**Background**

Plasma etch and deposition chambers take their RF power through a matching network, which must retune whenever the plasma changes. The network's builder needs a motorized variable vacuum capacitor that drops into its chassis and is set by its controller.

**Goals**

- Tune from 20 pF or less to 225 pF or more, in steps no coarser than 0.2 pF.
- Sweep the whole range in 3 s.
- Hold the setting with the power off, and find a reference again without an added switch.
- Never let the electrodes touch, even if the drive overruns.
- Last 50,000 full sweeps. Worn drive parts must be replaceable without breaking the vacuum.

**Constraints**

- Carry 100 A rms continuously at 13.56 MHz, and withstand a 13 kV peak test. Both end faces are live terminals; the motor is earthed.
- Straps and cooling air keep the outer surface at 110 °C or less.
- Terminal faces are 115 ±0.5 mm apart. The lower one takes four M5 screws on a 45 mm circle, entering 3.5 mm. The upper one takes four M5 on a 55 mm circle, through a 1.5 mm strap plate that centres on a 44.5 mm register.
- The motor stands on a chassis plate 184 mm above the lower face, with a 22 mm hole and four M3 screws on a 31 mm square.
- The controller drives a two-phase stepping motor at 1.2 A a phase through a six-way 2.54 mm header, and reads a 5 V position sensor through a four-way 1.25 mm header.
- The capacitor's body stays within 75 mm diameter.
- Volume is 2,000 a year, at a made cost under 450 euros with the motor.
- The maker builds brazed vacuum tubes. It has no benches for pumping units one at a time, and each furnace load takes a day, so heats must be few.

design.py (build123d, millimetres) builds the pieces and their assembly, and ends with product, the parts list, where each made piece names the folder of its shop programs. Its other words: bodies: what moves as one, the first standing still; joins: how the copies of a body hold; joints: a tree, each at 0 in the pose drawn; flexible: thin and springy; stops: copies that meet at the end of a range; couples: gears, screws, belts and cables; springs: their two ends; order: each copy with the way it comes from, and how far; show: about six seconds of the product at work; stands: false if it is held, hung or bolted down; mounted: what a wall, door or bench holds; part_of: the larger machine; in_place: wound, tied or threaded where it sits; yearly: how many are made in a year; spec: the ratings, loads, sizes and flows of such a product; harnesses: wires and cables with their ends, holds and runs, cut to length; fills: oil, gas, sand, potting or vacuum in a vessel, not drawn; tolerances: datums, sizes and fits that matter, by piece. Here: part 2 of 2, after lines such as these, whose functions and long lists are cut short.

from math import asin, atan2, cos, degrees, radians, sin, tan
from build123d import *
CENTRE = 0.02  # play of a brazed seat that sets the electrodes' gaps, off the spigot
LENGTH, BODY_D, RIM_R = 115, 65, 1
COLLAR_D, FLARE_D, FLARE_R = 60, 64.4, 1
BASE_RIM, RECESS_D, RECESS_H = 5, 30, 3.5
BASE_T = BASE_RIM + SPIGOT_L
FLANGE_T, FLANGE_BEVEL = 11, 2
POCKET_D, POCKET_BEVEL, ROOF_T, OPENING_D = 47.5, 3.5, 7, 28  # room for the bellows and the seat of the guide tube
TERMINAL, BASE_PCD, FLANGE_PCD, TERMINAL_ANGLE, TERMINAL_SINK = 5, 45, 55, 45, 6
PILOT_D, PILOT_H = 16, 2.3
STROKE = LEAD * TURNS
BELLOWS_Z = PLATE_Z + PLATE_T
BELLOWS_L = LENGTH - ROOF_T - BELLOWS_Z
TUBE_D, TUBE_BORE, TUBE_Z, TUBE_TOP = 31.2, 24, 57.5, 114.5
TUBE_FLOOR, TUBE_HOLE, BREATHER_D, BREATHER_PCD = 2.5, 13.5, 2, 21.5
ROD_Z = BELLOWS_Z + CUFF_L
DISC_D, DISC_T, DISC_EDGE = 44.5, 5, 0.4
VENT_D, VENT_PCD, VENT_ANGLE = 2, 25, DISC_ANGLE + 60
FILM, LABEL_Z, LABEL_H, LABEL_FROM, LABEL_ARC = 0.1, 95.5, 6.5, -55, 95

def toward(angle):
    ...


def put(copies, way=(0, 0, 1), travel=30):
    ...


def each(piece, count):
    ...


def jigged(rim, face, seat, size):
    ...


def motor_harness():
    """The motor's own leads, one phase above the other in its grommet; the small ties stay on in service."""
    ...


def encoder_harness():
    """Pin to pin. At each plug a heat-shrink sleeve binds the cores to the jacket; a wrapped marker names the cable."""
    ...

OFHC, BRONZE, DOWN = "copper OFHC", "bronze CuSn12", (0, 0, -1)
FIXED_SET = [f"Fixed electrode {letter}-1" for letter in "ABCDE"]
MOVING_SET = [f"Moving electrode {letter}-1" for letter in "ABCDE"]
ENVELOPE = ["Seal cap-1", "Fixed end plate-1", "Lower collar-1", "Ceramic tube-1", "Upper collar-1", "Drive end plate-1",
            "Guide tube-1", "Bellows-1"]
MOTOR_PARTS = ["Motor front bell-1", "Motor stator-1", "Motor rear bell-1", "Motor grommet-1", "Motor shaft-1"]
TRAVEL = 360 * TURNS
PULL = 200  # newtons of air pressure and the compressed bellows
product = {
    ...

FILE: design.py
    # The controller slows to 60 rpm for the last turn before either stop
    "stops": [
        {"joint": "lift", "at": 0, "between": ["Moving rod-1", "Guide tube-1"]},
        {"joint": "lift", "at": STROKE, "between": ["Moving rod-1", "Guide bush-1"]},
    ],
    # Air in the bellows presses the plunger toward full mesh with 121 N, its spring adds -38 to +77 N; stiff in torsion,
    # it keeps rod and nut from turning. Its lower cuff is brazed to the moving plate, and stands here as a seat
    "springs": [{"copy": "Bellows-1", "from": ["plunger", [0, 0, BELLOWS_Z]], "to": ["frame", [0, 0, BELLOWS_Z + BELLOWS_L]]}],
    # The RF straps belong to the network, and bolt to the two end plates
    "harnesses": [motor_harness(), encoder_harness()],
    "fills": [{"in": "Ceramic tube-1", "of": "vacuum", "litres": 0.1}],
    "stands": False,
    # The network's chassis holds the motor against turning, and bolts to the fixed end plate as well
    "mounted": ["Drive end plate-1", "Motor front bell-1"],
    "order": [
        # Each set of cups is brazed to its plate first, rims up, with a silver-copper-palladium filler that stays solid in the sealing run
        {"group": "fixed set", "steps": [{"put": ["Fixed end plate-1"]}, *[put(cup) for cup in FIXED_SET]]},
        {"group": "moving set", "steps": [{"put": ["Moving plate-1"]}, *[put(cup, DOWN) for cup in MOVING_SET]]},
        {"group": "head", "steps": [
            {"put": ["Drive end plate-1"]}, put("Guide tube-1", DOWN), put("Bellows-1", DOWN, 60), put("Moving rod-1", travel=90),
            put("@moving set", DOWN)]},
        # In the furnace a graphite sleeve stands in for the bush, and a stud in the rod holds the bellows at its free length.
        # The hot collars grow clear of the ceramic's lands, so a jig of oxidised stainless holds both end plates in line by their rims
        {"group": "vessel", "steps": [
            {"put": ["@fixed set"]}, put("Lower collar-1"), put("Ceramic tube-1"),
            put("Upper collar-1"), put("@head", travel=100), put("Seal cap-1", DOWN)]},
        {"put": ["@vessel"]},
        put("Travelling nut-1", travel=40),
        {"group": "bearing", "steps": [
            {"put": ["Bearing housing-1"]}, put("Thrust bush-1", DOWN), put(["Bearing lower race-1", "Bearing upper race-1"]),
            put("Lead screw-1", travel=50), put("Retaining ring-1", DOWN, 40)]},
        {"group": "drive", "steps": [{"put": ["Guide bush-1"]}, put("Locating disc-1"), put("@bearing", travel=35)]},
        put("@drive", travel=60),  # the screw is run into the nut until the disc lands
        put(each("Disc screw", 3)),
        put("Collar label-1", toward(LABEL_FROM + LABEL_ARC / 2)),
        put(each("Plain washer", 4)), put(each("Lock washer", 4)), put(each("Terminal screw", 4)),
        {"group": "motor", "steps": [
            {"put": MOTOR_PARTS}, put("Coupling-1", DOWN), put("Motor label-1", (0, -1, 0)), put("Encoder-1")]},
        put("@motor"),
        # The encoder's cable comes with its plugs and sleeves on, and is plugged in before the leads are folded over its socket
        put(each("Encoder plug", 2), (0, 1, 0)),
        put("Motor plug-1"),  # pressed onto the motor's leads
        {"put": each("Small tie", 2), "in_place": "tied"},
        {"put": ["Cable tie-1", "Wide tie-1"], "in_place": "tied"},
    ],
    # The brazing jig takes the end plates by their rims; the cups' pilot and the guide tube's seat run true to these
    "tolerances": {
        "Fixed end plate": jigged((COLLAR_D / 2, 0, BASE_RIM / 2), (BASE_PCD / 2, 0, 0), ((PILOT_D - CENTRE) / 2, 0, BASE_T + PILOT_H / 2), "h7"),
        "Drive end plate": jigged((BODY_D / 2, 0, FLANGE_T / 2), (FLANGE_PCD / 2, 0, FLANGE_T), (OPENING_D / 2, 0, FLANGE_T - ROOF_T / 2), "H7"),
    },
    "show": [{"move": {"tune": TRAVEL}, "seconds": 3}, {"move": {"tune": 0}, "seconds": 3}],
    "spec": {
        "mates": [["Fixed end plate-1", "PCD 45"], ["Fixed end plate-1", "M5"], ["Drive end plate-1", "PCD 55"],
                  ["Drive end plate-1", "M5"], ["Locating disc-1", "register 44.5 h7"], ["Motor front bell-1", "NEMA 17 motor"]],
        "vacuum": [*ENVELOPE, "Moving plate-1", *FIXED_SET, *MOVING_SET],
        "mbar": 1e-6, "rpm": 600, "rpm_at_stops": 60, "grams": 1620,
        "range_c": [10, 125],  # of the outer surface
        "watts": 10,  # the motor's; 120 A of RF adds about 70, and warms the hottest fold of the bellows 160 K over the drive end plate
        "flows": [{"of": "air", "bar": 0, "in": list(Vector(toward(VENT_ANGLE)) * VENT_PCD / 2 + (0, 0, LENGTH + DISC_T - 1)),
                   "out": [BREATHER_PCD / 2, 0, (ROD_Z + TUBE_Z) / 2], "bore": 1}],  # the bellows breathes
        "work": [{"drive": "tune", "by": "motor", "out": "lift", "travel": STROKE, "newtons": PULL, "rated": 180}],  # running torque; it holds 260
        "loads": [{"joint": "tune", "newton_metres": 0.26},  # the motor stalled at a stop
                  {"on": "Moving plate-1", "newtons": PULL, "way": [0, 0, -1]}],
    },
}
